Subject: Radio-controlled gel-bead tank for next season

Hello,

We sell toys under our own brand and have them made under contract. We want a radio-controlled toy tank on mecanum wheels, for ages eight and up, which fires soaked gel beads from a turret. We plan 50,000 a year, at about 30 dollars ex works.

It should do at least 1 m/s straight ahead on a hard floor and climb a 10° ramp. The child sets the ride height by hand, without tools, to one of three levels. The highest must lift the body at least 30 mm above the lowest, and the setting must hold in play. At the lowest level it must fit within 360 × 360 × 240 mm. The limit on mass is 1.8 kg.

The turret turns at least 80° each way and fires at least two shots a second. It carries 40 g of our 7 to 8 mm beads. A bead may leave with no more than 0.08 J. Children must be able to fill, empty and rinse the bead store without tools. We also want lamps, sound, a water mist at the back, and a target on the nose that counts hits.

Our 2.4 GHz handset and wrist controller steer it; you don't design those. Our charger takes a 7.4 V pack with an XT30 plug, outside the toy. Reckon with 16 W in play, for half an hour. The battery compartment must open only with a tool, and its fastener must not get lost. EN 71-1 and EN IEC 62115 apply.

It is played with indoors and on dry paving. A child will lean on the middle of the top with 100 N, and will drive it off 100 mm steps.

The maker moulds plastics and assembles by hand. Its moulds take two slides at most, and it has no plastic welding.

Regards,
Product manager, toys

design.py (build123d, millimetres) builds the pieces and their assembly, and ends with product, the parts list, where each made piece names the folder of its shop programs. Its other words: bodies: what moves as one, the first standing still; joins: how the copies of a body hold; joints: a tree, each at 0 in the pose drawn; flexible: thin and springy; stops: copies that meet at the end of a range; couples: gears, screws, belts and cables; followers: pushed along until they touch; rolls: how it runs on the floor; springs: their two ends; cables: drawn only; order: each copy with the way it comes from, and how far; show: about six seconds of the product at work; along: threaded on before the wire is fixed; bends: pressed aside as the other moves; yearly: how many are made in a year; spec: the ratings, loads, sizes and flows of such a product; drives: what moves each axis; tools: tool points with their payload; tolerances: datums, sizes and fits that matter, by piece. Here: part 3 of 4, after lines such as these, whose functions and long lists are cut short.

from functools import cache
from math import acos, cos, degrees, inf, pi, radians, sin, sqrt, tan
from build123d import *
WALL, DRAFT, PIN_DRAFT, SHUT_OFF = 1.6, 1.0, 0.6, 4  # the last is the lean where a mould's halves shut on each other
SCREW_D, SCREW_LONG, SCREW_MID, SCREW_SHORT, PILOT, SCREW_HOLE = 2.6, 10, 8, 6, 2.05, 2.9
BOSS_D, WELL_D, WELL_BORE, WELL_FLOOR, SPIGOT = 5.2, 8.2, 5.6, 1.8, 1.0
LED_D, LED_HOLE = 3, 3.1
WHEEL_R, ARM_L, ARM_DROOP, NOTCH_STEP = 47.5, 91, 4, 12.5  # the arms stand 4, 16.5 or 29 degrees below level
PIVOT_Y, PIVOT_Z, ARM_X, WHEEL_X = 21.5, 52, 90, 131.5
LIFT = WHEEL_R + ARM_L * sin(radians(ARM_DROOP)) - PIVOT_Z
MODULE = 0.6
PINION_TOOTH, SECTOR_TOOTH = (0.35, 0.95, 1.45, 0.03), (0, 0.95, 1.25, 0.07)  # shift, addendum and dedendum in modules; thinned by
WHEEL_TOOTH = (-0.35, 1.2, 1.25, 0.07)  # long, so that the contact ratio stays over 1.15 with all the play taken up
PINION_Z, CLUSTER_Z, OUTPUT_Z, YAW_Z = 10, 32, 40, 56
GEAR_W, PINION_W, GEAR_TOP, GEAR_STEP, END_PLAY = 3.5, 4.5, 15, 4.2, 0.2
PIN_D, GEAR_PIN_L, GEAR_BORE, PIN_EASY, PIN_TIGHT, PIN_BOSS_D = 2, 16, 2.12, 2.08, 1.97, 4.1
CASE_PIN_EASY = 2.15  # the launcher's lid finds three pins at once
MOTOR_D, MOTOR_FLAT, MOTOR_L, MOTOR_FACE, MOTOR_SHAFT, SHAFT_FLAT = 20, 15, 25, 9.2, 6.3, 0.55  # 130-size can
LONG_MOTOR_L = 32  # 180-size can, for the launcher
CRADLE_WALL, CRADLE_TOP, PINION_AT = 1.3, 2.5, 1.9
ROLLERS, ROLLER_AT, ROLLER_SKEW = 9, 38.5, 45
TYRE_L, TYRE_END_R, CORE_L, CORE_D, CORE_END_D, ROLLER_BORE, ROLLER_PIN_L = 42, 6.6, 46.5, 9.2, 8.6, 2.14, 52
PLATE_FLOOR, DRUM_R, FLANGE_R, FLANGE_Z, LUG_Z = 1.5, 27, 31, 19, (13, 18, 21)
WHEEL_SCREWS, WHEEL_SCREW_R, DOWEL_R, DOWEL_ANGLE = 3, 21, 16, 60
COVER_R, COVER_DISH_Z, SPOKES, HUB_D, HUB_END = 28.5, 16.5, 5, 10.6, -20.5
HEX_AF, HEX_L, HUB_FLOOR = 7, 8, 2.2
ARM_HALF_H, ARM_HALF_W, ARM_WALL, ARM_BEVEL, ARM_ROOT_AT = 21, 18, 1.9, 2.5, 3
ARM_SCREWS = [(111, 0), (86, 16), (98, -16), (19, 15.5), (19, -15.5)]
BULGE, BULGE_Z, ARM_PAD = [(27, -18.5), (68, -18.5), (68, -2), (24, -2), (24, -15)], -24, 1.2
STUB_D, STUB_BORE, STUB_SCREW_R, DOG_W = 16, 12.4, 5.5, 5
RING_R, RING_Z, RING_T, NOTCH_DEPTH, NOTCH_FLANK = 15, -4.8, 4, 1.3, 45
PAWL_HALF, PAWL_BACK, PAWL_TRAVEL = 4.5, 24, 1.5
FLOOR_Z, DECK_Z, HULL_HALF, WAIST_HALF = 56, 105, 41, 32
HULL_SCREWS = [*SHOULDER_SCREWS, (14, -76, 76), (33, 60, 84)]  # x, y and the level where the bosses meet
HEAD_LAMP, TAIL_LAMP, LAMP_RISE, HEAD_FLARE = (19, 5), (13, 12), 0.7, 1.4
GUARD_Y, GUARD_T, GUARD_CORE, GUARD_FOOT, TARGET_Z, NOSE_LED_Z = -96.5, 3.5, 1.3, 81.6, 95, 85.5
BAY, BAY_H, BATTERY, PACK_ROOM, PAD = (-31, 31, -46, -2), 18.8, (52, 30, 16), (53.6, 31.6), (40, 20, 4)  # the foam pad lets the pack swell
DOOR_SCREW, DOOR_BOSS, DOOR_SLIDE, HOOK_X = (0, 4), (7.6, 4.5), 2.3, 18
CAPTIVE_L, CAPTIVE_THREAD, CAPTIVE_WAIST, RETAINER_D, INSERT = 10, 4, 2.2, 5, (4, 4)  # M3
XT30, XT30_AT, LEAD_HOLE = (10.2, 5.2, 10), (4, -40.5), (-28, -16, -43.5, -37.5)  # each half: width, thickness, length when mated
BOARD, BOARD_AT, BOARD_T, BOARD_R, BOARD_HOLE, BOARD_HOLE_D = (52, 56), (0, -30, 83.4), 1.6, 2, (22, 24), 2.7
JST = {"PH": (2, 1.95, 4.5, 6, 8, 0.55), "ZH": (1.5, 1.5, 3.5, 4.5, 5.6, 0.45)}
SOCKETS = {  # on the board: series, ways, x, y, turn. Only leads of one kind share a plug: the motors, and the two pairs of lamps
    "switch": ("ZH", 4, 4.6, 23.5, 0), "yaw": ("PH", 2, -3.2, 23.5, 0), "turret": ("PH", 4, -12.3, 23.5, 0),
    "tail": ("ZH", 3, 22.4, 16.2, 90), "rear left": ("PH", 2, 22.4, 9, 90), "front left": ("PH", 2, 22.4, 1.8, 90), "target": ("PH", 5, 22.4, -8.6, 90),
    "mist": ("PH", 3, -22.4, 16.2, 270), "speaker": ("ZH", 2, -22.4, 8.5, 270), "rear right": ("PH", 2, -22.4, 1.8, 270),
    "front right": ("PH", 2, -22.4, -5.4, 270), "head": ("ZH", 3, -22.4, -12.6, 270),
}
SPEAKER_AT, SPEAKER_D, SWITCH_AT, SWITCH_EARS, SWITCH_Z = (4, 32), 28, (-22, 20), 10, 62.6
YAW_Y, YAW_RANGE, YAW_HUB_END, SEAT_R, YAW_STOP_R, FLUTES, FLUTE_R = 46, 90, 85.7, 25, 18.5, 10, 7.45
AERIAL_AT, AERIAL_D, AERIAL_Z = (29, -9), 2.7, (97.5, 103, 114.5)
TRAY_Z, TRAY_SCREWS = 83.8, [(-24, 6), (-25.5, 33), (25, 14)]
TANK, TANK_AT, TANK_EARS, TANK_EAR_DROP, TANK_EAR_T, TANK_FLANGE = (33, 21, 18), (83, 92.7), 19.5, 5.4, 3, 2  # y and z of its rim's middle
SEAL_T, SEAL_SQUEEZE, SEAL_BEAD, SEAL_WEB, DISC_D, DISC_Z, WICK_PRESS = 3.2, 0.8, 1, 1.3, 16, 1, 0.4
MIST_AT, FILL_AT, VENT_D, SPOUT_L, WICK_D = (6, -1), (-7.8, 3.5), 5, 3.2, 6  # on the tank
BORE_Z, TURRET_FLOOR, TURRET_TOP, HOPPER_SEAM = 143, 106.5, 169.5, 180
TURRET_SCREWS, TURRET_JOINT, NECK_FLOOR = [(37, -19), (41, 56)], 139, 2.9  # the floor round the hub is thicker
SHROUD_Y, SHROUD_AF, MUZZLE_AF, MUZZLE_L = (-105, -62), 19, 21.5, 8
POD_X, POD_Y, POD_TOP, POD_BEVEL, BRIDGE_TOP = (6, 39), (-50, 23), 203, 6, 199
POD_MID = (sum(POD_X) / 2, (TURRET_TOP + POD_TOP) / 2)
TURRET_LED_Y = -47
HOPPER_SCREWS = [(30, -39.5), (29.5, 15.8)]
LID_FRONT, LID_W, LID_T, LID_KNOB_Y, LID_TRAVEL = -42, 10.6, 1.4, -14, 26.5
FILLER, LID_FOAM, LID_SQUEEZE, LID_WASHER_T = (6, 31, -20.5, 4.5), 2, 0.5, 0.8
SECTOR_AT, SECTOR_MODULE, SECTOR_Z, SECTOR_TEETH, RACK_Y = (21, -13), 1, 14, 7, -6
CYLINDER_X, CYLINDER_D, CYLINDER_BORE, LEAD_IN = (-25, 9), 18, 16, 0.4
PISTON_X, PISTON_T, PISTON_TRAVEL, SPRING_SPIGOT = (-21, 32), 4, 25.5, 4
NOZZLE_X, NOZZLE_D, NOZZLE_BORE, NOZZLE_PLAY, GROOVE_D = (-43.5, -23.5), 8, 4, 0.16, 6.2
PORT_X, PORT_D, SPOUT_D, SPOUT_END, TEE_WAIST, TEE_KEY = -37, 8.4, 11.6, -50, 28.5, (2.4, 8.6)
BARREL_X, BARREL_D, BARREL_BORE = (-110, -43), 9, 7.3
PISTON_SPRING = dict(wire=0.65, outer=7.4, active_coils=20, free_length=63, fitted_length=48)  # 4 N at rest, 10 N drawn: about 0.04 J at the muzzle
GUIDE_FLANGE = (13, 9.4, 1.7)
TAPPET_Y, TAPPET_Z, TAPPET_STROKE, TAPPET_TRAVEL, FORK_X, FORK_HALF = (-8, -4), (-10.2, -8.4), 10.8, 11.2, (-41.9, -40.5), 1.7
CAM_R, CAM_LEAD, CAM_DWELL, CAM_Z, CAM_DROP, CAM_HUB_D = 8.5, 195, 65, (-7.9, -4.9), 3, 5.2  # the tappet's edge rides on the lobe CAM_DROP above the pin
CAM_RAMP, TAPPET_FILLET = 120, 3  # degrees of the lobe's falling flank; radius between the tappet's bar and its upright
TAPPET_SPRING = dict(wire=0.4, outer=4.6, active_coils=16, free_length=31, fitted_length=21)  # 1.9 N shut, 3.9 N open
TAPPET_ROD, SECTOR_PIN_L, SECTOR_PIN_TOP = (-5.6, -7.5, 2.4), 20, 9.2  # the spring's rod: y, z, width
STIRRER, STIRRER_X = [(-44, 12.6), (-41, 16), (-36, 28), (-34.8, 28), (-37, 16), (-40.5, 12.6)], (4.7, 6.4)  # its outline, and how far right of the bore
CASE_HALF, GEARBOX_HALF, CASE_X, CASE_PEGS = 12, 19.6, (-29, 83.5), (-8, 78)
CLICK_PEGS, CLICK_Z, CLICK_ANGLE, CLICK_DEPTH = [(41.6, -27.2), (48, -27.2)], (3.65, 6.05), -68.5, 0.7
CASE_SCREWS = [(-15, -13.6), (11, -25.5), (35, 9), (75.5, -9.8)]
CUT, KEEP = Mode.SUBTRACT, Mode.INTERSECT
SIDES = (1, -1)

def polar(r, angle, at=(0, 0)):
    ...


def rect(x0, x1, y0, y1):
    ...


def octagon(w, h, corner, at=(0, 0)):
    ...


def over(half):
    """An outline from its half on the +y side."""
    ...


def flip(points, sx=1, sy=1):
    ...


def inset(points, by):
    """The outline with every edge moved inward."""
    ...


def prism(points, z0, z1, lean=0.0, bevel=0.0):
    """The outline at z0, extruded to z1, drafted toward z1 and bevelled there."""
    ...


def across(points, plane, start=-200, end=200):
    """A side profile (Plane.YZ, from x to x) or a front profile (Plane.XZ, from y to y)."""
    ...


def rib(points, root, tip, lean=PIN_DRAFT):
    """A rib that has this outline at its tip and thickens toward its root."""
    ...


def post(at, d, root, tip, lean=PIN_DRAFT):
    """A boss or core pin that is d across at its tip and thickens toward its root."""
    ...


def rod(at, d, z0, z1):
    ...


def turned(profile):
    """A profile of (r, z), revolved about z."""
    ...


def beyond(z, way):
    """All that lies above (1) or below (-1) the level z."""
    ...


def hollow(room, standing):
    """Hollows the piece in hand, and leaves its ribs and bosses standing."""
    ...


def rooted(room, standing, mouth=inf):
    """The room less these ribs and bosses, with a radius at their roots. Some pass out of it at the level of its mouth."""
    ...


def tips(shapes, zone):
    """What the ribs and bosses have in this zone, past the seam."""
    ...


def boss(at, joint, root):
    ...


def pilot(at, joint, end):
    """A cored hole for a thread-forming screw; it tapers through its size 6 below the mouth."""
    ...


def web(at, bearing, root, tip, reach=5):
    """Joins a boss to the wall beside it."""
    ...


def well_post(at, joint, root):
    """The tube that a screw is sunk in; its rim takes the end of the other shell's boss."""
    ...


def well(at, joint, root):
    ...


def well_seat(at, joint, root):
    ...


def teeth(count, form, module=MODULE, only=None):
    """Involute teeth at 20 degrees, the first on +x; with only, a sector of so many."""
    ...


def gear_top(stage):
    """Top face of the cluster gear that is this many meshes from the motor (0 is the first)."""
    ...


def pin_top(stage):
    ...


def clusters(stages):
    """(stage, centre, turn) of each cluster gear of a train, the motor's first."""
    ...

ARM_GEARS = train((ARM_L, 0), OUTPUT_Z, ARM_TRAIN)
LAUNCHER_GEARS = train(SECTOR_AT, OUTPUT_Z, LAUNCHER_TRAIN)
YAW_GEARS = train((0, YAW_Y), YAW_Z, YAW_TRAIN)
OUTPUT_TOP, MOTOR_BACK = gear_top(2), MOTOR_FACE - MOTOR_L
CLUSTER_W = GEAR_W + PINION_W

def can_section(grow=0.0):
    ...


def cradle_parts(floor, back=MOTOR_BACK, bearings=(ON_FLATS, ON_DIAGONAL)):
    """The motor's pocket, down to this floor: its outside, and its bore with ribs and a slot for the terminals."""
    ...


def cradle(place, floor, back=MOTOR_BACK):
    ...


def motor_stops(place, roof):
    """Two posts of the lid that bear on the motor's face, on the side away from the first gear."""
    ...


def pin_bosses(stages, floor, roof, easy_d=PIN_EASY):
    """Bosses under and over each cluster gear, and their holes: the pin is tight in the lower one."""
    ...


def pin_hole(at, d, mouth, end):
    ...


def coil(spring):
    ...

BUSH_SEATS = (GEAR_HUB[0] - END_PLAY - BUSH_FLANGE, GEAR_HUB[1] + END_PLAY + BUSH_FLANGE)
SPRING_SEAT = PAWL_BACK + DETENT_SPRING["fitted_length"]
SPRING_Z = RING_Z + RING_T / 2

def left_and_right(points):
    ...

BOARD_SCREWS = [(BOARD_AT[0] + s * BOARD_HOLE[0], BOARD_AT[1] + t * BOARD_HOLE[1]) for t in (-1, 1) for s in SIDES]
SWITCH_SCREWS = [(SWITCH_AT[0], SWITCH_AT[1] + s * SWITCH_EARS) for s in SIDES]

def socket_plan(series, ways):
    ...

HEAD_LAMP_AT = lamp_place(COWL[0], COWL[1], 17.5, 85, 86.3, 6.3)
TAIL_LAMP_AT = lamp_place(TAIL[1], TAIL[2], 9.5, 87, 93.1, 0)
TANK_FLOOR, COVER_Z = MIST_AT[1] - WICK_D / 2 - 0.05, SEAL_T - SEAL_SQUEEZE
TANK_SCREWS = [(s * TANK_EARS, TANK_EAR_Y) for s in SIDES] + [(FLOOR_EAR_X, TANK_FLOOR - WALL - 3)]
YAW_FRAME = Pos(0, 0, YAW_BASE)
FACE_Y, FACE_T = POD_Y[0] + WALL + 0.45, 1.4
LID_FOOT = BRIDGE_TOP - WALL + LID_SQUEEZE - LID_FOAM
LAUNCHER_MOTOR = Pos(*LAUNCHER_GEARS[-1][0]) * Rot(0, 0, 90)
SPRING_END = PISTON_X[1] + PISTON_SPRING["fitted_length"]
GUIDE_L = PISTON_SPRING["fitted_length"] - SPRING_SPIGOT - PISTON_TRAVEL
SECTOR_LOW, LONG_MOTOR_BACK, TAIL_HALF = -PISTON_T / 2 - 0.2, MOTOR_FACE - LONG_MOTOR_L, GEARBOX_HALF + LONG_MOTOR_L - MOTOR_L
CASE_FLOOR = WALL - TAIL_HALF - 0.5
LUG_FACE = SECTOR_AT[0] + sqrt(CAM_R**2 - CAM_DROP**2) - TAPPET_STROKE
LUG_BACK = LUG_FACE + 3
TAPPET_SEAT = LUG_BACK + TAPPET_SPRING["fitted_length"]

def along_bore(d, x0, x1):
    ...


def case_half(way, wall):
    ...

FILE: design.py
@cache
def case_skin(way):
    with BuildPart() as skin:
        add([case_half(way, 0), *(post((x, 0), 5, 0, way * (CASE_HALF + 3)) for x in CASE_PEGS)])
        add(beyond(0, -way), mode=CUT)
        add([rod((x, 0), 2.4, way * CASE_HALF, way * 20) for x in CASE_PEGS], mode=CUT)
        if way < 0:
            add([cut for at in CASE_SCREWS for cut in well(at, 0, -21)], mode=CUT)
            add(LAUNCHER_MOTOR * prism(octagon(2.8, 6.4, 0.8, (13.2, 0)), -TAIL_HALF, WALL - TAIL_HALF), mode=CUT)  # motor leads
    return skin.part


def case_rails(way):
    """The cylinder's middle saddle, and rails for the piston and for the middle of its spring."""
    root, rear = way * GEARBOX_HALF, CYLINDER_X[1]
    coil_r, span = PISTON_SPRING["outer"] / 2 + 0.3, (41, SPRING_END - GUIDE_L)
    return [rib(rect(2, 3.3, -12, 14), root, 0), rib(rect(rear + 1, 29, 0, 1.3), root, way * (PISTON_T / 2 + 0.15)), rib(rect(rear + 1, 29, 3.7, 5), root, 0),
        rib(rect(*span, coil_r, coil_r + 1.3), way * CASE_HALF, 0), rib(rect(*span, 0, 1.3), way * CASE_HALF, way * coil_r)]


def case_ribs(way):
    """The cylinder's front saddle and rear stop, and the pocket for the spring guide."""
    root, rear = way * GEARBOX_HALF, CYLINDER_X[1]
    ribs = [rib(rect(-24, -22.7, -12, 14), root, 0), rib(rect(rear + 0.2, rear + 1.5, -5.5, 14), root, 0)]
    wide, high = (size / 2 + 0.1 for size in GUIDE_FLANGE[:2])
    ribs += [rib(flip(rect(SPRING_END - 1.5, SPRING_END - 0.2, 3.9, 6.4 if way > 0 else 9), 1, s), way * CASE_HALF, 0) for s in SIDES]
    ribs += [rib(flip(rect(SPRING_END - 1, CASE_X[1], high + 0.05, high + 1.6), 1, s), way * CASE_HALF, 0) for s in SIDES]
    return ribs + [rib(rect(SPRING_END - 1, CASE_X[1], -0.7, 0.7), way * CASE_HALF, way * wide)]


def case_seats():
    return [along_bore(CYLINDER_D + 0.1, CYLINDER_X[0], CYLINDER_X[1] - 1), along_bore(SPOUT_D + 0.7, CASE_X[0] - 1, CASE_X[0] + 2),
        along_bore(CYLINDER_BORE, 0, CYLINDER_X[1] + 1.9) - prism(rect(0, 20, 0, 20), -20, 20),
        across(over([(-3.6, 3.7), (3.6, 3.7)]), Plane.YZ, 0, CYLINDER_X[1] + 1.9),
        *(rib(rect(CASE_X[0] - 1, CASE_X[0] + 2, 0, TEE_KEY[1] + 0.3), 0, s * (TEE_KEY[0] / 2 + 0.1), SHUT_OFF) for s in SIDES)]


def tappet_way():
    """Notches in the saddles, in which the tappet slides beside the cylinder, and a flared one in the front wall, which also takes its fillet."""
    notch = lambda x0, x1, over, lean: rib(rect(x0, x1, TAPPET_Y[0] - 0.12, TAPPET_Y[1] + over), 0, WALL - CASE_HALF, lean)
    return [notch(CASE_X[0] + 2, CYLINDER_X[1] + 2, 0.12, PIN_DRAFT), notch(CASE_X[0] - 1, CASE_X[0] + 3, 0.6 * TAPPET_FILLET, SHUT_OFF)]

def make_left_launcher_case():
    _, upper, _, easy = pin_bosses(LAUNCHER_GEARS, -20, GEARBOX_HALF, CASE_PIN_EASY)
    inside = case_ribs(1) + motor_stops(LAUNCHER_MOTOR, GEARBOX_HALF) + [boss(at, 0, GEARBOX_HALF) for at in CASE_SCREWS]
    inside += [click_shelf(GEARBOX_HALF, CLICK_Z[1] + 0.15)] + [web(at, bearing, GEARBOX_HALF, SPIGOT + 0.3, 6)
        for at, bearing in zip(CASE_SCREWS, (-90, -135, 90, -90))]
    with BuildPart() as case:
        add(case_skin(1))
        hollow(rooted(case_half(1, WALL), case_rails(1) + upper + [post(SECTOR_AT, PIN_BOSS_D, GEARBOX_HALF, OUTPUT_TOP + END_PLAY)]), inside)
        add(easy + pin_hole(SECTOR_AT, CASE_PIN_EASY, OUTPUT_TOP + END_PLAY, SECTOR_PIN_TOP + 0.1) + case_seats() + [pilot(at, 0, CASE_HALF - 2)
            for at in CASE_SCREWS], mode=CUT)
    return case.part


def make_right_launcher_case():
    lower, _, tight, _ = pin_bosses(LAUNCHER_GEARS, -GEARBOX_HALF, 20)
    place, under_cam, (y, z, w) = LAUNCHER_MOTOR * Rot(0, 0, 180), CAM_Z[0] - END_PLAY, TAPPET_ROD
    standing = [cradle(place, CASE_FLOOR, LONG_MOTOR_BACK)] + [well_post(at, 0, -GEARBOX_HALF) for at in CASE_SCREWS]
    standing += [click_shelf(-GEARBOX_HALF, CLICK_Z[0]).fuse(*(post(at, 3.2, -GEARBOX_HALF, CLICK_Z[0]) + rod(at, 2, *CLICK_Z) for at in CLICK_PEGS))]
    tappet_ribs = [rib(rect(7, LUG_BACK + TAPPET_TRAVEL, -7.4, -6.2), -GEARBOX_HALF, WALL - CASE_HALF),  # a runner, and the spring's seat
        rib(rect(TAPPET_SEAT + 0.04, TAPPET_SEAT + 1.5, y - 3.2, -2), -GEARBOX_HALF, z + 2.6)
        - rib(rect(TAPPET_SEAT - 1, TAPPET_SEAT + 3, y - w / 2 - 0.2, y + w / 2 + 0.2), 0, z - w / 2 - 0.2)]
    with BuildPart() as case:
        add(case_skin(-1))
        pocket = Rot(0, 0, 180) * cradle_parts(CASE_FLOOR, LONG_MOTOR_BACK)[1]
        backing = rib([(-14, -13), (6, -13), (6, -6), (-7, 6), (-14, 6)], -TAIL_HALF, -0.2) - pocket  # ties the cradle to the walls
        room = rooted(case_half(-1, WALL), case_rails(-1) + lower + tappet_ribs + [post(SECTOR_AT, PIN_BOSS_D, -GEARBOX_HALF, under_cam)])
        hollow(room, case_ribs(-1) + standing + [LAUNCHER_MOTOR * backing])
        add(tips(lower + standing, case_half(1, WALL + 0.1) & beyond(0, 1)))
        add(tight + pin_hole(SECTOR_AT, PIN_TIGHT, under_cam, SECTOR_PIN_TOP - SECTOR_PIN_L) + case_seats() + tappet_way()
            + [well_seat(at, 0, -21) for at in CASE_SCREWS], mode=CUT)
    return case.part


def make_sector_gear():
    """Seven teeth draw the piston back by 24; the blank part of the rim lets it go."""
    with BuildPart() as gear:
        extrude(Pos(0, 0, OUTPUT_TOP) * teeth(OUTPUT_Z, WHEEL_TOOTH), -GEAR_W)
        extrude(Pos(0, 0, SECTOR_LOW) * Rot(0, 0, 180) * teeth(SECTOR_Z, SECTOR_TOOTH, SECTOR_MODULE, SECTOR_TEETH), OUTPUT_TOP - GEAR_W - SECTOR_LOW)
        add([turned([(2.3, SECTOR_LOW), (2.5, 4), (4, 4), (4.2, SECTOR_LOW)]) - cam_key(), rod((0, 0), GEAR_BORE, SECTOR_LOW, OUTPUT_TOP)], mode=CUT)
    return gear.part


def cam_key(grow=0.0):
    """One web across the sector gear's cored ring; it times the cam, whose collar has one slot."""
    return Rot(0, 0, CAM_LEAD + CAM_DWELL / 2) * rib(rect(1.5, 5, -0.7 - grow, 0.7 + grow), 4.5, SECTOR_LOW)


def make_tappet_cam():
    """Its lobe draws the nozzle back, holds the port open for a sixth of a turn, and eases it forward; it is shut 15 degrees before the piston goes."""
    (low, high), hub, lead, trail = CAM_Z, CAM_HUB_D / 2, CAM_LEAD, CAM_LEAD + CAM_DWELL
    with BuildPart() as cam:
        with BuildSketch(Plane.XY.offset(low)) as lobe:
            with BuildLine():
                Polyline(polar(CAM_R, lead), (0, 0), polar(hub, trail + CAM_RAMP))
                TangentArc(polar(hub, trail + CAM_RAMP), polar(CAM_R, trail), tangent=polar(1, trail + CAM_RAMP - 90))
                ThreePointArc(polar(CAM_R, trail), polar(CAM_R, (lead + trail) / 2), polar(CAM_R, lead))
            make_face()
            fillet(lobe.vertices().sort_by_distance((*polar(CAM_R, lead), 0))[0], 1.2)
            Circle(hub)
        extrude(amount=high - low)
        add(turned([(0, high), (4.1, high), (4.1, SECTOR_LOW), (3.95, SECTOR_LOW + 2.8), (2.55, SECTOR_LOW + 2.8), (2.4, SECTOR_LOW), (0, SECTOR_LOW)]))
        add([rod((0, 0), GEAR_BORE, low, 0), cam_key(0.06)], mode=CUT)
    return cam.part


def make_tappet():
    """A bar beside the cylinder: the cam's lug and the spring's rod at the rear; in front a tooth for the nozzle, and a finger that stirs the hopper."""
    (y0, y1), (z0, z1), (x0, x1), (y, z, w) = TAPPET_Y, TAPPET_Z, FORK_X, TAPPET_ROD
    (inner, outer), (front, knee) = (-x for x in STIRRER_X), STIRRER[0]
    with BuildPart() as tappet:
        add(prism([(front, y0), (LUG_BACK, y0), (LUG_BACK, y1), (x1, y1), (x1, knee), (front, knee)], z1, z0))
        fillet(edges().filter_by(Axis.Z).sort_by_distance((x1, y1, z0))[0], TAPPET_FILLET)
        add(prism(rect(LUG_FACE, LUG_BACK, SECTOR_AT[1] + CAM_DROP, y1 + 0.6), z1, CAM_Z[1] - 0.3, PIN_DRAFT))
        add(prism(rect(LUG_BACK - 1, TAPPET_SEAT + 3, y - w / 2, y + w / 2), z1, z + w / 2))
        add(prism(rect(front, x1, y0, knee), z1, outer))
        add([prism(rect(x0, x1, -FORK_HALF, FORK_HALF), outer, -GROOVE_D / 2 - 0.15, PIN_DRAFT), prism([(front, 4.4), *STIRRER, (x1, 4.4)], outer, inner)])
    return tappet.part


def make_tappet_spring():
    return coil(TAPPET_SPRING)


def make_nozzle():
    """z forward along the bore. It pushes the bead into the barrel, and its cone seals on the barrel's mouth."""
    (tip, tail), r, (front, rear) = (-x for x in NOZZLE_X), NOZZLE_D / 2, (-x for x in FORK_X)
    with BuildPart() as nozzle:
        add(turned([(NOZZLE_BORE / 2, tail), (r - 0.3, tail), (r, tail + 0.3), (r, rear - 0.08), (GROOVE_D / 2, rear - 0.08), (GROOVE_D / 2, front + 0.08),
            (r, front + 0.08), (r, tip - 0.45), (r - 0.45, tip), (NOZZLE_BORE / 2 + 0.2, tip)]))
    return nozzle.part


def make_click():
    """A leaf that rides on the sector gear's teeth; it stands square to their flanks, and keeps the spring from running the gears back."""
    (x0, y), (x1, _) = CLICK_PEGS
    tip = polar(MODULE * (OUTPUT_Z / 2 + sum(WHEEL_TOOTH[:2])) - CLICK_DEPTH, CLICK_ANGLE, SECTOR_AT)
    hook = [(tip[0] + u, tip[1] + v) for u, v in ((1.4, -0.4), (0, 0), (0, -1.3))]
    with BuildPart() as click:
        add(prism([*hook, (x0 - 2.4, y + 0.1), (x0 - 1.6, y - 2), (x1 + 2, y - 2), (x1 + 2, y + 2), (x0 - 1.2, y + 2), (x0 - 2.4, y + 1.1)], *CLICK_Z))
        add([rod(at, 2.1, *CLICK_Z) for at in CLICK_PEGS], mode=CUT)
    return click.part


def click_shelf(root, tip):
    (x0, y), (x1, _) = CLICK_PEGS
    return rib(rect(x0 - 1.2, x1 + 1.2, y - 4, y - 1.15), root, tip)


def make_piston():
    """Head and rack in one; the spigot at its tail centres the spring."""
    (front, rear), pitch, half = PISTON_X, pi * SECTOR_MODULE, PISTON_T / 2
    root, tip = RACK_Y + 1.25 * SECTOR_MODULE, RACK_Y - 0.8 * SECTOR_MODULE
    width = lambda y: pitch / 4 - 0.05 + (y - RACK_Y) * tan(radians(20))
    rack = [(SECTOR_AT[0] - k * pitch + s * width(y), y) for k in range(SECTOR_TEETH - 1, -1, -1) if k != 1
        for s, y in ((-1, root), (-1, tip), (1, tip), (1, root))]  # the gap lets the sector in
    r = CYLINDER_BORE / 2 - 0.15
    with BuildPart() as piston:
        add(prism([(front + 3, root), *rack, (rear, root), (rear, -2.1), (rear + SPRING_SPIGOT, -1.7), (rear + SPRING_SPIGOT, 1.7), (rear, 2.1),
            (rear, 3.5), (front + 3, 3.5)], -half, half))
        add(prism(rect(front + 3, rear, 1.5, 3.5), -3.3, 3.3))
        head = [(0, front - 0.1), (NOZZLE_D / 2 + 0.6, front), (r, front + 0.1), (r, front + 1.05), (6.75, front + 1.1), (6.75, front + 3),
            (r, front + 3.05), (r, front + 3.85), (0, front + 3.95)]
        add(Plane.YZ.location * turned(head))
    return piston.part


def make_piston_spring():
    return coil(PISTON_SPRING)


def make_spring_guide():
    """z forward from the spring's seat. Its flange lies in a pocket of the case, and its tip is the piston's rear stop."""
    wide, high, thick = GUIDE_FLANGE
    with BuildPart() as guide:
        add([prism(octagon(wide, high, 2), 0, -thick), post((0, 0), 5.2, 0, GUIDE_L)])
        chamfer(guide.edges().sort_by(Axis.Z)[-1], 0.5)
        add(post((0, 0), 2.4, -thick, GUIDE_L), mode=CUT)
    return guide.part


def feed_port(reach=12):
    return Plane.ZX.location * post((-PORT_X, 0), PORT_D, reach, 0)


def fork_window(reach=12):
    """The slot in the tee's right side for the tappet's tooth; its rear end is the tappet's stop."""
    return Plane.YZ.location * rib(rect(-FORK_HALF - 0.25, FORK_HALF + 0.25, -FORK_X[1] - TAPPET_TRAVEL, 0.3 - FORK_X[0]), -reach, -2)


def make_feed_tee():
    """z forward along the bore, y up: the cylinder's head, the feed port and the barrel's socket. Its key stands in a notch of the case."""
    face, flange, socket = -PISTON_X[0], -CYLINDER_X[0], -BARREL_X[1]
    spigot, bore, seat = CYLINDER_BORE / 2 - 0.05, (NOZZLE_D + NOZZLE_PLAY) / 2, BARREL_D / 2 + 0.04
    with BuildPart() as tee:
        add(turned([(bore + 0.4, face), (spigot - 0.45, face), (spigot - 0.05, face + 0.6), (spigot, flange), (CYLINDER_D / 2 - 0.05, flange),
            (CYLINDER_D / 2, flange + 2.2), (SPOUT_D / 2 + 0.25, flange + 2.2), (SPOUT_D / 2, -SPOUT_END), (seat + 0.25, -SPOUT_END),
            (seat + 0.09, -SPOUT_END - 0.4), (seat, socket), (bore + 0.14, socket), (bore, TEE_WAIST), (bore + 0.07, face + 0.4)]))
        add(prism(rect(-TEE_KEY[0] / 2, TEE_KEY[0] / 2, 5, TEE_KEY[1]), flange + 2.2, -CASE_X[0]))
        add([feed_port(), fork_window()], mode=CUT)
    return tee.part


def tube(d, bore, length, lead_in=0.0):
    with BuildPart() as piece:
        with BuildSketch():
            Circle(d / 2)
            Circle(bore / 2, mode=CUT)
        extrude(amount=length)
        if lead_in:
            chamfer(piece.faces().sort_by(Axis.Z)[0].inner_wires()[0].edges(), lead_in)
    return piece.part


def make_cylinder():
    return tube(CYLINDER_D, CYLINDER_BORE, CYLINDER_X[1] - CYLINDER_X[0], LEAD_IN)


def make_barrel():
    return tube(BARREL_D, BARREL_BORE, BARREL_X[1] - BARREL_X[0], LEAD_IN)


# ======== Bought parts
def pan_screw(d, length, head, height, point, point_d):
    with BuildPart() as screw:
        add(turned([(0, -length), (point_d / 2, -length), (d / 2, point - length), (d / 2, 0), (head / 2, 0), (head / 2, 0.55 * height),
            (head / 3, height), (0, height)]))
        add([prism(rect(-a, a, -b, b), height, height - 1.2) for a, b in ((1.2, 0.3), (0.3, 1.2))], mode=CUT)
    return screw.part


def make_screw():
    return pan_screw(SCREW_D, SCREW_LONG, 4.9, 2.16, 2.08, 0.5)


def make_board_screw():
    return pan_screw(SCREW_D, SCREW_MID, 4.9, 2.16, 2.08, 0.5)


def make_short_screw():
    return pan_screw(SCREW_D, SCREW_SHORT, 4.9, 2.16, 2.08, 0.5)


def make_wheel_screw():
    return pan_screw(3, 8, 5.6, 2.4, 0.36, 2.3)


def make_door_screw():
    with BuildPart() as screw:
        add(pan_screw(3, CAPTIVE_L, 5.6, 2.4, 0.36, 2.3))
        add(Pos(0, 0, CAPTIVE_THREAD - CAPTIVE_L) * tube(4, CAPTIVE_WAIST, CAPTIVE_L - CAPTIVE_THREAD), mode=CUT)
    return screw.part


def make_door_screw_retainer():
    return tube(RETAINER_D, CAPTIVE_WAIST + 0.1, 0.4)


def make_door_insert():
    with BuildPart() as insert:
        add(turned(rect(1.5, INSERT[0] / 2, -INSERT[1], 0)))
    return insert.part


def dowel(length):
    r = PIN_D / 2
    return turned([(0, 0), (r - 0.2, 0), (r, 0.2), (r, length - 0.2), (r - 0.2, length), (0, length)])


def make_gear_pin():
    return dowel(GEAR_PIN_L)


def make_sector_pin():
    return dowel(SECTOR_PIN_L)


def make_roller_pin():
    return dowel(ROLLER_PIN_L)


def make_lid_washer():
    return tube(9, 3.2, LID_WASHER_T)


def make_friction_washer():
    return tube(10, 4, LID_FOAM)


def make_piston_ring():
    """Soft and greased, so that it drags the piston by under 2 N."""
    with BuildPart() as ring:
        Torus(7.25, 0.75)
    return ring.part


def motor_can(length):
    with BuildPart() as motor:
        extrude(can_section(), -length)
        add([rod((0, 0), 6, 0, 1.6), rod((0, 0), 10, -length - 2, -length)])
        add([prism(rect(-11.5, -9, y - 0.7, y + 0.7), 2 - length, 2.4 - length) for y in (-2, 2)])  # terminals
        add(rod((0, 0), PIN_D + 0.06, -length - 1, 1.6), mode=CUT)
    return motor.part


def motor_shaft(length):
    with BuildPart() as shaft:
        add(rod((0, 0), PIN_D, -length - 0.9, MOTOR_SHAFT))
        add(prism(rect(SHAFT_FLAT, 2, -2, 2), PINION_AT + 0.4, MOTOR_SHAFT), mode=CUT)
    return shaft.part


def make_motor():
    return motor_can(MOTOR_L)


def make_motor_rotor():
    return motor_shaft(MOTOR_L)


def make_launcher_motor():
    return motor_can(LONG_MOTOR_L)


def make_launcher_motor_rotor():
    return motor_shaft(LONG_MOTOR_L)


def make_led():
    with BuildPart() as led:
        add([rod((0, 0), 3.8, 0, 1), rod((0, 0), LED_D, 1, 3.66), prism(rect(-1.5, 1.5, -0.25, 0.25), -4, 0)])
        with Locations((0, 0, 3.66)):
            Sphere(LED_D / 2)
    return led.part


def make_battery():
    with BuildPart() as pack:
        Box(*BATTERY, align=(Align.CENTER, Align.CENTER, Align.MIN))
        fillet(pack.edges().filter_by(Axis.X), 3)
    return pack.part


def make_battery_pad():
    with BuildPart() as pad:
        Box(*PAD, align=(Align.CENTER, Align.CENTER, Align.MAX))
    return pad.part


def xt30(shroud):
    """One half of an XT30 pair, z from the face where they meet toward its leads; the two cut corners key it."""
    (w, t, length), nose = XT30, 5
    keyed = lambda by: inset(over([(-w / 2, t / 2), (w / 2 - 1.6, t / 2), (w / 2, t / 2 - 1.6)]), by)
    with BuildPart() as housing:
        add(prism(keyed(0), 0, length))
        add(prism(keyed(0.6), 0, nose if shroud else -nose), mode=CUT if shroud else Mode.ADD)
    return housing.part


def make_supply_plug():
    return xt30(shroud=True)


def make_battery_plug():
    return xt30(shroud=False)


def make_speaker():
    with BuildPart() as speaker:
        add(turned([(12.5, 0), (SPEAKER_D / 2, 0), (SPEAKER_D / 2, 2.6), (8, 3.4), (8, 5.2), (0, 5.2), (0, 1.2), (6, 1.4)]))
        add([prism(rect(-12, -9.5, y - 0.8, y + 0.8), 2.5, 4) for y in (-2, 2)])  # terminals
    return speaker.part


def make_power_switch():
    """z = 0 on its bosses; the knob points down."""
    with BuildPart() as switch:
        add([prism(rect(-3, 3, -13, 13), 0, 0.6), prism(rect(-3, 3, -6, 6), 0, 6), prism(rect(-1.5, 1.5, -3.5, -0.5), 0, -7.5)])
        add([prism(rect(-0.8, 0.8, y - 0.3, y + 0.3), 6, 9) for y in (-4, 0, 4)])
        add([rod((0, s * SWITCH_EARS), 2.8, 0, 0.6) for s in SIDES], mode=CUT)
    return switch.part


def make_hit_receiver():
    """A piezo disc behind the target, which feels the knock of a bead."""
    return turned([(0, 0), (5, 0), (5, -0.15), (4, -0.15), (4, -0.35), (0, -0.35)])


def socket(series, ways):
    """Vertical JST header, with the slot that keys its plug."""
    plan, height = socket_plan(series, ways), JST[series][3]
    with BuildPart() as housing:
        add(prism(plan, 0, height))
        add([prism(inset(plan, 0.6), 1.8, height), prism(rect(-0.8, 0.8, 0, 4), 1.8, height)], mode=CUT)
    return housing.part


def plug(series, ways):
    plan, (width, height, top) = socket_plan(series, ways), JST[series][2:5]
    with BuildPart() as housing:
        add([prism(inset(plan, 0.59), 1.8, height + 0.1), prism(inset(plan, 0.1), height + 0.1, top),
            prism(rect(-0.7, 0.7, 0, width / 2 - 0.1), 2.4, height + 0.1)])
    return housing.part


def make_mist_disc():
    return turned([(0, 0), (DISC_D / 2, 0), (DISC_D / 2, 0.6), (4, 0.6), (4, 0.2), (0, 0.2)])


def make_disc_washer():
    return tube(DISC_D, 9, 1)


def make_wick():
    with BuildPart() as wick:
        Cylinder(WICK_D / 2, TANK[2] - WALL + DISC_Z + WICK_PRESS, align=(Align.CENTER, Align.CENTER, Align.MIN))
    return wick.part


# ======== Where each copy stands, what it moves with, and when it goes in
PLACES, BODIES, JOINS, JOINTS, COUPLES, STOPS, FOLLOWERS, SPRINGS, DRIVES, ORDER = {}, {"hull": []}, [], [], [], [], [], [], [], []
HULL = Pos(0, 0, LIFT)
UP, DOWN, FORWARD, REARWARD = [0, 0, 1], [0, 0, -1], [0, -1, 0], [0, 1, 0]
TURNED_OVER = Rot(180, 0, 0)


def put(piece, place, body="hull"):
    PLACES.setdefault(piece, []).append(place)
    name = f"{piece}-{len(PLACES[piece])}"
    BODIES.setdefault(body, []).append(name)
    return name


def spot(frame, *point):
    return [round(v, 4) for v in (frame * Pos(*point)).position]


def heading(frame, x, y, z):
    return [round(v, 6) for v in ((frame * Pos(x, y, z)).position - frame.position).normalized()]


def step(names, source=None, travel=40, **more):
    names = [names] if isinstance(names, str) else list(names)
    return {"put": names, **({"from": source, "travel": travel} if source else {}), **more}


def group(name, *steps):
    ORDER.append({"group": name, "steps": list(steps)})
    return "@" + name


def hinge(name, on, frame, axis=(0, 0, 1), **more):
    JOINTS.append({"name": name, "type": "hinge", "on": on, "moves": name, "at": spot(frame, 0, 0, 0), "axis": heading(frame, *axis), **more})


def slide(name, on, frame, axis, travel, **more):
    JOINTS.append({"name": name, "type": "slide", "on": on, "moves": name, "at": spot(frame, 0, 0, 0), "axis": heading(frame, *axis),
        "range": travel, **more})


def gearbox(name, carrier, frame, stages, output, output_teeth, motor_turn=0, hand=1, motor="Motor", axis=(0, 0, 1)):
    """Motor, pinion, cluster gears and pins that drive the joint of this name. Returns the motor's group, its can and rotor, the pins and the gears, the lowest first."""
    centre = lambda at, z=0: frame * Pos(at[0], hand * at[1], z)
    pins, gears, driven, count = [], [], (name, output), output_teeth
    for k, at, turn in reversed(clusters(stages)):
        joint = f"{name} gear {k + 1}"
        pins.append(put("Gear pin", centre(at, pin_top(k) - GEAR_PIN_L), carrier))
        gears.append(put("Cluster gear", centre(at, gear_top(k)) * Rot(0, 0, hand * turn), joint))
        hinge(joint, carrier, centre(at, gear_top(k) - CLUSTER_W / 2), axis)
        COUPLES.append({"follows": joint, "drive": driven[0], "ratio": -count / PINION_Z, "between": [gears[-1], driven[1]]})
        driven, count = (joint, gears[-1]), CLUSTER_Z
    (at, turn), joint = stages[-1], f"{name} rotor"
    face = centre(at, MOTOR_FACE)
    can, rotor = put(motor, face * Rot(0, 0, motor_turn), carrier), put(f"{motor} rotor", face * Rot(0, 0, hand * turn), joint)
    pinion = put("Pinion", face * Pos(0, 0, PINION_AT) * Rot(0, 0, hand * turn), joint)
    JOINS.append([pinion, rotor, "press"])
    hinge(joint, carrier, face, axis)
    COUPLES.append({"follows": joint, "drive": driven[0], "ratio": -count / PINION_Z, "between": [pinion, driven[1]]})
    return group(f"{name} motor", step([can, rotor]), step(pinion, heading(frame, 0, 0, 1), 10)), [can, rotor], pins, gears


def screws(frame, points, z, body, up=True, piece="Screw"):
    """Screws whose heads bear at this level; they point up the frame's z, or down."""
    return [put(piece, frame * Pos(*at, z) * (TURNED_OVER if up else Pos()), body) for at in points]


def connector(series, ways, frame, host):
    """A socket on its board, and the plug in it."""
    header, housing = put(f"Socket {series}{ways}", frame), put(f"Plug {series}{ways}", frame)
    JOINS.extend([[header, host, "solder"], [housing, header, "press"]])
    return header, housing


CORNERS = {"front left": (1, -1, 14), "front right": (-1, -1, 14), "rear left": (1, 1, 6), "rear right": (-1, 1, 0)}
ARMS, WHEELS, ARM_FRAMES = [], [], {}
for corner, (side, end, phase) in CORNERS.items():
    hand, arm, wheel, pawl = side * end, f"{corner} arm", f"{corner} wheel", f"{corner} pawl"
    level = HULL * Plane((side * ARM_X, end * PIVOT_Y, PIVOT_Z), x_dir=(0, end, 0), z_dir=(side, 0, 0)).location
    frame = ARM_FRAMES[corner] = level * Rot(0, 0, -hand * ARM_DROOP)
    hub = frame * Pos(ARM_L, 0, 0) * Rot(0, 0, phase)
    middle = hub * Pos(0, 0, WHEEL_X - ARM_X)
    out, inward, letter = [side, 0, 0], [-side, 0, 0], "A" if hand > 0 else "B"

    inner, outer = put(f"Arm inner shell {letter}", frame, arm), put(f"Arm outer shell {letter}", frame, arm)
    panel = put("Arm panel", frame * Pos(0, hand * ARM_HALF_H, 0) * Rot(-hand * 90, 0, 0), arm)
    cap = put("Pivot cap", frame * Pos(0, 0, ARM_HALF_W + ARM_PAD), arm)
    arm_screws = screws(frame, flip(ARM_SCREWS, 1, hand), -WELL_FLOOR, arm)
    stub = put("Pivot stub", level)
    ring = put("Detent ring", level)
    ring_screws = screws(level, [(0, s * STUB_SCREW_R) for s in SIDES], RING_Z + RING_T, "hull", up=False)
    detent = put("Detent pawl", frame, pawl)
    spring = put("Detent spring", frame * Pos(PAWL_BACK, 0, SPRING_Z) * Rot(0, 90, 0), arm)
    hinge(arm, "hull", frame * Pos(0, 0, -12), (0, 0, -hand), range=[0, 2 * NOTCH_STEP], holds_by=[detent, ring], lifted=True)
    slide(pawl, arm, frame * Pos(PAWL_BACK - 4, 0, SPRING_Z), (1, 0, 0), [0, PAWL_TRAVEL])
    STOPS += [{"joint": arm, "at": angle, "between": [inner, stub]} for angle in (0, 2 * NOTCH_STEP)]
    FOLLOWERS.append({"joint": pawl, "between": [detent, ring], "toward": -1})
    SPRINGS.append({"copy": spring, "from": [pawl, spot(frame, PAWL_BACK, 0, SPRING_Z)], "to": [arm, spot(frame, SPRING_SEAT, 0, SPRING_Z)]})

    axle, axle_gear = put("Axle", hub, wheel), put("Axle gear", frame * Pos(ARM_L, 0, 0), wheel)
    bushes = [put(piece, frame * Pos(ARM_L, 0, z) * turn, arm) for piece, z, turn in zip(("Axle bush", "Journal bush"), BUSH_SEATS, (TURNED_OVER, Pos()))]
    hinge(wheel, arm, hub * Pos(0, 0, OUTPUT_TOP))
    motor, unit, pins, gears = gearbox(wheel, arm, frame, ARM_GEARS, axle_gear, OUTPUT_Z, hand=hand)
    DRIVES.append({"joint": wheel, "by": unit, "rated": 0.06, "peak": 0.25, "speed": 1800, "brake": False})
    # Gear pins and bushes are pressed in dry, and are also shut in by the shells
    JOINS += [[axle_gear, axle, "press"], [bushes[0], inner, "press"], [bushes[1], outer, "press"], *([pin, inner, "press"] for pin in pins)]
    JOINS.append([cap, outer, "glue"])  # the pivot cap takes solvent cement, ABS on ABS
    shaft = group(f"{corner} axle", step(axle), step(bushes[1], inward), step(axle_gear, inward))
    ARMS.append(group(
        arm, step(inner), step(stub, inward), step(ring, out), step(ring_screws, out), step(bushes[0], out), step(pins, out),
        step(motor, out, 50), step(shaft, out, 50), *(step(gear, out) for gear in gears), step(panel, out), step(detent, out), step(spring, out),
        step(outer, out), step(arm_screws, inward), step(cap, out, 10)))

    plate = "Left-hand wheel plate" if hand > 0 else "Right-hand wheel plate"
    plates, cover = [put(plate, middle * turn, wheel) for turn in (TURNED_OVER, Pos())], put("Wheel cover", middle, wheel)
    steps, tyres = [step(plates[0])], []
    for k in range(ROLLERS):
        roller, axis = f"{corner} roller {k + 1}", middle * Rot(0, 0, 360 * k / ROLLERS) * Pos(ROLLER_AT, 0, 0) * Rot(hand * ROLLER_SKEW, 0, 0)
        pin = put("Roller pin", axis * Pos(0, 0, -ROLLER_PIN_L / 2), wheel)
        core, tyre = put("Roller core", axis, roller), put("Roller tyre", axis, roller)
        hinge(roller, wheel, axis)
        JOINS.append([tyre, core, "overmould"])
        along = heading(axis, 0, 0, 1)
        steps += [step(pin, along, 60), step(group(roller, step(core), step(tyre, along, 60)), along, 60)]
        tyres.append(tyre)
    wheel_screws = screws(middle, [polar(WHEEL_SCREW_R, 360 * k / WHEEL_SCREWS) for k in range(WHEEL_SCREWS)], -PLATE_FLOOR, wheel)
    centre_screw = put("Wheel screw, nylon patch", middle * Pos(0, 0, HUB_END + HEX_L + HUB_FLOOR), wheel)
    WHEELS.append((wheel, tyres, group(wheel, *steps, step(plates[1], out), step(cover, out, 50), step(wheel_screws, inward)), centre_screw, out))

# ---- Launcher
BORE, AHEAD = HULL * Pos(0, 0, BORE_Z) * Plane.YZ.location, HULL * Pos(0, 0, BORE_Z) * Plane.XZ.location
LEFT, RIGHT = [1, 0, 0], [-1, 0, 0]
right_case, left_case = put("Right launcher case", BORE, "turret"), put("Left launcher case", BORE, "turret")
sector, sector_pin = put("Sector gear", BORE * Pos(*SECTOR_AT), "launcher"), put("Sector pin", BORE * Pos(*SECTOR_AT, SECTOR_PIN_TOP - SECTOR_PIN_L), "turret")
click, cam = put("Click", BORE, "turret"), put("Tappet cam", BORE * Pos(*SECTOR_AT), "launcher")
tappet, nozzle = put("Tappet", BORE, "tappet"), put("Nozzle", AHEAD, "tappet")
tappet_spring = put("Tappet spring", BORE * Pos(LUG_BACK, *TAPPET_ROD[:2]) * Rot(0, 90, 0), "tappet")
piston, piston_ring = put("Piston", BORE, "piston"), put("Piston ring", AHEAD * Pos(0, 0, -PISTON_X[0] - 2.05), "piston")
cylinder, tee = put("Cylinder", AHEAD * Pos(0, 0, -CYLINDER_X[1]), "turret"), put("Feed tee", AHEAD, "turret")
barrel = put("Barrel", AHEAD * Pos(0, 0, -BARREL_X[1]), "turret")
piston_spring, guide = put("Piston spring", AHEAD * Pos(0, 0, -SPRING_END), "turret"), put("Spring guide", AHEAD * Pos(0, 0, -SPRING_END), "turret")
hinge("turret", "hull", HULL * Pos(0, YAW_Y, DECK_Z - 6), range=[-YAW_RANGE, YAW_RANGE])
hinge("launcher", "turret", BORE * Pos(*SECTOR_AT, 2), (0, 0, -1))  # positive turns fire; the click lets it turn that way only
slide("piston", "turret", BORE * Pos(PISTON_X[0] + 2, 0, 0), (1, 0, 0), [0, PISTON_TRAVEL])
FOLLOWERS.append({"joint": "piston", "between": [piston, sector], "toward": -1})
SPRINGS.append({"copy": piston_spring, "from": ["piston", spot(BORE, PISTON_X[1], 0, 0)], "to": ["turret", spot(BORE, SPRING_END, 0, 0)]})
slide("tappet", "turret", BORE * Pos(-10, sum(TAPPET_Y) / 2, sum(TAPPET_Z) / 2), (1, 0, 0), [0, TAPPET_TRAVEL])
FOLLOWERS.append({"joint": "tappet", "between": [tappet, cam], "toward": -1})
STOPS += [{"joint": "tappet", "at": 0, "between": [nozzle, barrel]}, {"joint": "tappet", "at": TAPPET_TRAVEL, "between": [tappet, tee]}]
SPRINGS.append({"copy": tappet_spring, "from": ["tappet", spot(BORE, LUG_BACK, *TAPPET_ROD[:2])], "to": ["turret", spot(BORE, TAPPET_SEAT, *TAPPET_ROD[:2])]})
motor, unit, pins, gears = gearbox("launcher", "turret", BORE, LAUNCHER_GEARS, sector, OUTPUT_Z, 270, motor="Launcher motor", axis=(0, 0, -1))
DRIVES.append({"joint": "launcher", "by": unit, "rated": 0.1, "peak": 0.36, "speed": 1080, "brake": False})  # 3 shots a second; 0.08 N m at the end of the draw
JOINS += [[tee, cylinder, "glue"], [barrel, tee, "glue"]]  # both tubes are set on the feed tee with epoxy
JOINS += [[pin, right_case, "press"] for pin in pins + [sector_pin]]
plunger = group("plunger", step(piston), step(piston_ring, FORWARD))
pump = group("pump", step(tee), step(cylinder, REARWARD), step(barrel, FORWARD, 20), step(nozzle, REARWARD, 60), step(plunger, REARWARD, 70),
    step(piston_spring, REARWARD, 10), step(guide, REARWARD, 30))
feeder = group("feeder", step(tappet), step(tappet_spring, REARWARD, 30))
launcher = group("launcher", step(right_case), step(pins + [sector_pin], LEFT), step(motor, LEFT, 50), step(feeder, LEFT), step(cam, LEFT), step(pump, LEFT),
    step(sector, LEFT), step(click, LEFT), *(step(gear, LEFT) for gear in gears), step(left_case, LEFT),
    step(screws(BORE, CASE_SCREWS, -WELL_FLOOR, "turret"), RIGHT))

# ---- Hopper and turret
lower_hopper, upper_hopper = put("Lower hopper shell", HULL, "turret"), put("Upper hopper shell", HULL, "turret")
pod_places = [HULL * Pos(s * POD_MID[0], FACE_Y + FACE_T, POD_MID[1]) * Plane.XZ.location for s in SIDES]
pods = [group(f"pod {k + 1}", step(put("Pod face", place, "turret")), step(put("Dot insert", place, "turret"), REARWARD, 5))
    for k, place in enumerate(pod_places)]
lid, washer_z = put("Hopper lid", HULL, "lid"), LID_FOOT - LID_WASHER_T
lid_foam = put("Friction washer", HULL * Pos(0, LID_KNOB_Y, LID_FOOT), "lid")
lid_washer, lid_screw = put("Lid washer", HULL * Pos(0, LID_KNOB_Y, washer_z), "lid"), screws(HULL, [(0, LID_KNOB_Y)], washer_z, "lid", piece="Short screw")
slide("lid", "turret", HULL * Pos(0, LID_KNOB_Y, BRIDGE_TOP), (0, 1, 0), [0, LID_TRAVEL], holds_by=[lid_foam, upper_hopper])
roof = group("hopper roof", step(upper_hopper), step(lid, UP, 10), step(lid_foam, DOWN), step(lid_washer, DOWN), step(lid_screw, DOWN))
hopper = group("hopper", step(lower_hopper), step(pods, UP), step(put("Hopper funnel", HULL, "turret"), UP, 50), step(roof, UP),
    step(screws(HULL, left_and_right(HOPPER_SCREWS), HOPPER_SEAM - WELL_FLOOR, "turret"), DOWN))
lower_turret, upper_turret = put("Lower turret shell", HULL, "turret"), put("Upper turret shell", HULL, "turret")
turret_led = put("Blue lamp", HULL * Pos(0, TURRET_LED_Y, TURRET_TOP - WALL - 1), "turret")

shroud, muzzle = put("Barrel shroud", AHEAD * Pos(0, 0, -SHROUD_Y[1]), "turret"), put("Muzzle", AHEAD * Pos(0, 0, -SHROUD_Y[0]), "turret")
JOINS.append([turret_led, upper_turret, "glue"])  # the blue lamp takes clear epoxy
JOINS.append([muzzle, shroud, "glue"])  # the muzzle takes solvent cement, ABS on ABS
JOINS.append([lower_hopper, upper_turret, "snap"])
turret_top = group("turret top", step(upper_turret), step(turret_led, DOWN))
gun = group("gun", step(launcher), step(shroud, FORWARD, 60))
turret = group("turret", step(lower_turret), step(gun, UP, 50), step(turret_top, UP),
    step(screws(HULL, left_and_right(TURRET_SCREWS), TURRET_JOINT - WELL_FLOOR, "turret"), DOWN), step(muzzle, FORWARD, 10), step(hopper, UP))

# ---- Upper hull with yaw drive, lamps and target
lower_hull, upper_hull = put("Lower hull", HULL), put("Upper hull", HULL)
yaw_gear = put("Yaw gear", HULL * YAW_FRAME * Pos(0, YAW_Y, gear_top(3)), "turret")
retainer = put("Turret retainer", HULL * Pos(0, YAW_Y, YAW_HUB_END), "turret")
retainer_screws = screws(HULL, [(0, YAW_Y + s * STUB_SCREW_R) for s in SIDES], YAW_HUB_END - WELL_FLOOR, "turret")
tray = put("Yaw tray", HULL)
motor, unit, pins, gears = gearbox("turret", "hull", HULL * YAW_FRAME, YAW_GEARS, yaw_gear, YAW_Z, 90)
DRIVES.append({"joint": "turret", "by": unit, "rated": 0.08, "peak": 0.15, "speed": 60, "brake": False})  # run at a fifth of the volts; the clutch limits the torque
STOPS += [{"joint": "turret", "at": s * YAW_RANGE, "between": [lower_turret, upper_hull]} for s in SIDES]
JOINS += [[pin, tray, "press"] for pin in pins]
yaw_drive = group("yaw drive", step(tray), step(pins, UP), step(motor, UP, 50), *(step(gear, UP) for gear in gears))
aerial = put("Aerial", HULL * Pos(*AERIAL_AT))
JOINS.append([aerial, upper_hull, "glue"])  # the aerial takes primer and cyanoacrylate
lamp_steps, LAMP_FRAMES = [], {}
for kind, place in (("Head", HEAD_LAMP_AT), ("Tail", TAIL_LAMP_AT)):
    for side in SIDES:
        axes = Plane(place)
        other = Plane(*(Vector(-v.X, v.Y, v.Z) * s for v, s in ((axes.origin, 1), (axes.x_dir, -1), (axes.z_dir, 1)))).location
        frame = LAMP_FRAMES[kind, side] = HULL * (place if side > 0 else other)
        pane, lamp = put(f"{kind} lens", frame), put(f"{kind} lamp", frame * Pos(0, LAMP_RISE, -6.4))
        JOINS += [[pane, upper_hull, "glue"], [lamp, pane, "glue"]]  # lenses and lamps take clear epoxy, which doesn't fog them
        lamp_steps.append(step(group(f"{kind.lower()} lamp {side}", step(pane), step(lamp, heading(frame, 0, 0, -1), 10)), DOWN))
GUARD = HULL * Pos(0, GUARD_Y, 0) * Plane.XZ.location
guard, target = put("Target guard", GUARD), put("Target plate", GUARD * Pos(0, TARGET_Z, GUARD_T - 0.5))
receiver, nose_led = put("Hit receiver", GUARD * Pos(0, TARGET_Z, GUARD_CORE)), put("Blue lamp", GUARD * Pos(0, NOSE_LED_Z, -0.2 - 0.8))
JOINS.append([guard, upper_hull, "glue"])  # the target guard takes solvent cement, ABS on ABS
JOINS += [[target, guard, "glue"], [receiver, guard, "glue"], [nose_led, guard, "glue"]]  # plate, receiver and lamp take clear epoxy
nose = group("target", step(guard), step(target, FORWARD, 5), step([receiver, nose_led], REARWARD, 10))
deck = group(
    "deck", step(upper_hull), step(nose, UP), *lamp_steps, step(aerial, UP, 10),
    step(turret, UP), step(yaw_drive, DOWN, 50), step(screws(HULL, TRAY_SCREWS, TRAY_Z, "hull"), DOWN), step(yaw_gear, DOWN), step(retainer, DOWN),
        step(retainer_screws, DOWN))

# ---- Mist unit, lower hull, and closing up
RIM = HULL * Plane((0, *TANK_AT), x_dir=RIGHT, z_dir=REARWARD).location
tank, seal, mist_cover = put("Mist tank", RIM), put("Mist seal", RIM), put("Mist cover", RIM)
wick, disc = put("Wick", RIM * Pos(*MIST_AT, WALL - TANK[2] - WICK_PRESS)), put("Mist disc", RIM * Pos(*MIST_AT, DISC_Z))
disc_washer, filler = put("Disc washer", RIM * Pos(*MIST_AT, DISC_Z + 0.6)), put("Fill plug", RIM * Pos(*FILL_AT, COVER_Z + WALL))
JOINS.append([filler, mist_cover, "press"])
mist = group("mist unit", step(tank), step(wick, REARWARD, 20), *(step(piece, REARWARD, 10) for piece in (seal, disc, disc_washer, mist_cover)),
    step(screws(RIM, TANK_SCREWS, -TANK_EAR_DROP - TANK_EAR_T, "hull"), FORWARD), step(filler, REARWARD, 10))
speaker, switch = put("Speaker", HULL * Pos(*SPEAKER_AT, FLOOR_Z + WALL)), put("Power switch", HULL * Pos(*SWITCH_AT, SWITCH_Z))
board, door = put("Main board", HULL * Pos(*BOARD_AT)), put("Battery door", HULL)
PACK_AT = HULL * Pos(BAY[0] + PACK_ROOM[0] / 2 + 0.3, BAY[3] - PACK_ROOM[1] / 2 - 0.3, FLOOR_Z)
battery, pad = put("Battery", PACK_AT), put("Battery pad", PACK_AT * Pos(0, 0, BAY_H))
XT30_FRAME = HULL * Plane((*XT30_AT, FLOOR_Z + XT30[0] / 2), x_dir=UP, z_dir=RIGHT).location
supply_plug, battery_plug = put("Supply plug", XT30_FRAME), put("Battery plug", XT30_FRAME * TURNED_OVER)
insert = put("Door insert", HULL * Pos(*DOOR_SCREW, FLOOR_Z + DOOR_BOSS[1]) * TURNED_OVER)
door_screw = screws(HULL, [DOOR_SCREW], FLOOR_Z - WALL, "hull", piece="Door screw")
door_retainer = put("Door screw retainer", HULL * Pos(*DOOR_SCREW, FLOOR_Z))
SOCKET_FRAMES = {name: HULL * Pos(*BOARD_AT) * Pos(x, y, BOARD_T) * Rot(0, 0, turn) * Pos(0, -JST[series][5])
    for name, (series, _, x, y, turn) in SOCKETS.items()}
headers, plugs = zip(*(connector(*SOCKETS[name][:2], frame, board) for name, frame in SOCKET_FRAMES.items()))
PLUGS = dict(zip(SOCKETS, plugs))
JOINS += [[speaker, lower_hull, "glue"], [pad, lower_hull, "glue"]]  # the speaker takes epoxy round its rim; the pad is self-adhesive
JOINS += [[insert, lower_hull, "press"], [battery_plug, supply_plug, "press"]]
JOINS.append([door_retainer, door, "press"])  # the screw's thread is driven through it once, and can't drop back
hatch = group("door", step(door), step(door_retainer, UP))
ORDER += [
    step(lower_hull), step(insert, DOWN), step(pad, DOWN), step(speaker, UP), step(switch, UP),
    step(screws(HULL, SWITCH_SCREWS, SWITCH_Z + 0.6, "hull", False, "Short screw"), UP),
    step(group("controller", step(board), step(headers, UP, 10)), UP),
    step(screws(HULL, BOARD_SCREWS, BOARD_AT[2] + BOARD_T, "hull", False, "Board screw"), UP),
    step(mist, UP), step([PLUGS[name] for name in ("switch", "speaker", "mist")], UP, 10),
    *(one for corner, arm in zip(CORNERS, ARMS) for one in (step(arm, UP, 60), step(PLUGS[corner], UP, 10))),
    step([PLUGS[name] for name in ("yaw", "turret", "head", "tail", "target")], UP, 10),  # with the deck held 60 over its place
    step(deck, UP, 60), step([name for x, y, z in left_and_right(HULL_SCREWS) for name in screws(HULL, [(x, y)], z - WELL_FLOOR, "hull")], DOWN),
    *(one for _, _, wheel, centre_screw, out in WHEELS for one in (step(wheel, out), step(centre_screw, out))),
    step(group("supply", step(supply_plug), step(battery_plug, LEFT, 10)), DOWN), step(battery, DOWN),
    step(hatch, path=[[0, DOOR_SLIDE, 0], [0, 0, -20]]), step(door_screw, DOWN),
]

# ======== Leads, with their ways in the hull's frame
WAYS = {
    "supply": [(6, -23, 78), (-4.5, -33.5, 81.5), (-17, -39, 79), (-18, -41, 69)],
    "pack": [(24.5, -35.5, 63)],
    "switch": [(0.5, -1, 100.5), (-4.5, 4.5, 91), (-8.5, 6, 85), (-12, 8, 82), (-15.5, 11, 79.5)],
    "yaw": [(-12, -1, 101.5), (-15.5, 4.5, 92.5), (-6, 1.5, 85.5), (-2.5, 0.5, 83.5), (2, 0, 81)],
    "launcher": [(-17.5, -2, 101), (-20, 4.5, 94.5), (-14.5, 8, 79.5), (-19.5, 31.5, 75), (-4, 46, 79), (1, 45, 89)],
    "launcher, turret": [(-2, 48.5, 102.5), (-3.5, 46.5, 109.5), (-11.5, 40.5, 110.5), (-24.5, 41.5, 111.5), (-31.5, 59.5, 121), (-35, 65.5, 126),
        (-35.5, 64.5, 135.5), (-28, 60.3, 138)],
    "turret lamp": [(-13.5, -3.5, 101), (-18.5, 3, 96), (-14.5, 6, 79.5), (-6.5, 25, 70.5), (-0.5, 33, 72.5), (1, 46.5, 83.5)],
    "turret lamp, turret": [(-3.5, 43.5, 103.5), (1.5, 47.5, 109.5), (15.5, 49, 110.5), (29, 43, 111.5), (28.5, 27.5, 119.5), (20.5, -3, 131.5),
        (14.5, -26.5, 140.5), (8.5, -38, 147.5)],
    "front left": [(27, -27.5, 98), (35, -26, 94), (38, -25, 74.5), (45.5, -24.5, 64.5), (57, -23.5, 57.5), (67, -22.5, 54)],
    "rear left": [(28.5, -22.5, 98.5), (35.5, -23.5, 91.5), (34, -20.5, 75.5), (34.5, 0, 66.5), (37.5, 8.5, 63.5), (45.5, 15.5, 60), (57.5, 19.5, 56),
        (69.5, 21, 53)],
    "front right": [(-30.5, -30, 97.5), (-35, -28.5, 90.5), (-38.5, -28, 73), (-47.5, -26.5, 63.5), (-58, -24.5, 57.5), (-67.5, -23, 54)],
    "rear right": [(-27.5, -27.5, 98), (-37, -26, 91.5), (-34.5, -20.5, 74.5), (-34.5, -1.5, 67), (-38.5, 10, 63.5), (-49.5, 17.5, 59),
        (-60.5, 20, 55.5), (-68.5, 21, 53.5)],
    "speaker": [(-32, -23, 98), (-34, -25, 85), (-27.5, -14, 78.5), (-28, 4.5, 78), (-27, 13, 76.5), (-23.5, 22.5, 74), (-18.5, 28, 70.5)],
    "mist": [(-27.5, -6, 100), (-27.5, 0.5, 83.5), (-25, 9.5, 77), (-21.5, 22.5, 74), (-15, 41.5, 71.5), (-9.5, 59.5, 70.5), (-6.5, 80, 75.5)],
    "tail left": [(25.5, -6, 100), (26, 1.5, 79.5), (24, 9, 69.5), (21, 21.5, 64.5), (19, 34.5, 69), (19, 43, 76.5), (20.5, 49, 83), (24.5, 56, 89.5)],
    "tail right": [(24.5, -3.5, 100.5), (29, 1, 82.5), (27, 9.5, 73.5), (21, 22.5, 69.5), (2.5, 40.5, 73.5), (-11.5, 50.5, 80), (-16.5, 54, 83)],
    "tail link": [(10.5, 60, 93), (0, 59, 93), (-10.5, 60, 93)],
    "head left": [(-22.5, -51.5, 95.5), (-21, -60.5, 78.5), (-12, -57.5, 67.5), (0, -57, 70), (9.5, -61.5, 81), (14.5, -65, 85)],
    "head right": [(-12.5, -49.5, 97), (-16, -65, 80.5), (-13, -67, 66.5), (-2.5, -60.5, 65), (-2, -58, 78), (-13, -64.5, 85.5)],
    "head link": [(10, -67.5, 86.5), (-0.5, -66, 86.5), (-10.5, -67.5, 86.5)],
    "nose lamp": [(14, -51.5, 96), (15, -60.5, 82.5), (13.5, -62, 70), (7, -66.5, 64.5), (0, -73.5, 67.5), (-1, -81.5, 80.5)],
    "receiver": [(14.5, -44, 98), (11.5, -55.5, 91), (10.5, -59.5, 84.5), (7, -61.5, 70), (-0.5, -69, 67), (-5, -78.5, 75), (-3.5, -85.5, 83),
        (-2.5, -89, 86)],
}
ARM_WAY = [(0, 0, -12), (0.5, 0, 1), (6, -2, 9), (24, -8, 9), (41, -9, 1), (45, -9, -9)]  # in the arm's frame
POWER_WIRE, MOTOR_WIRE, SIGNAL_WIRE, DISC_WIRE = 1.8, 1, 0.8, 0.5  # over the insulation: 20, 26, 28 and 32 AWG
CABLES = []


def via(points, body="hull", frame=HULL):
    return [(body, Vector(spot(frame, *point))) for point in points]


def terminals(frame, points, outward, body="hull"):
    return via(points, body, frame), Vector(heading(frame, *outward))
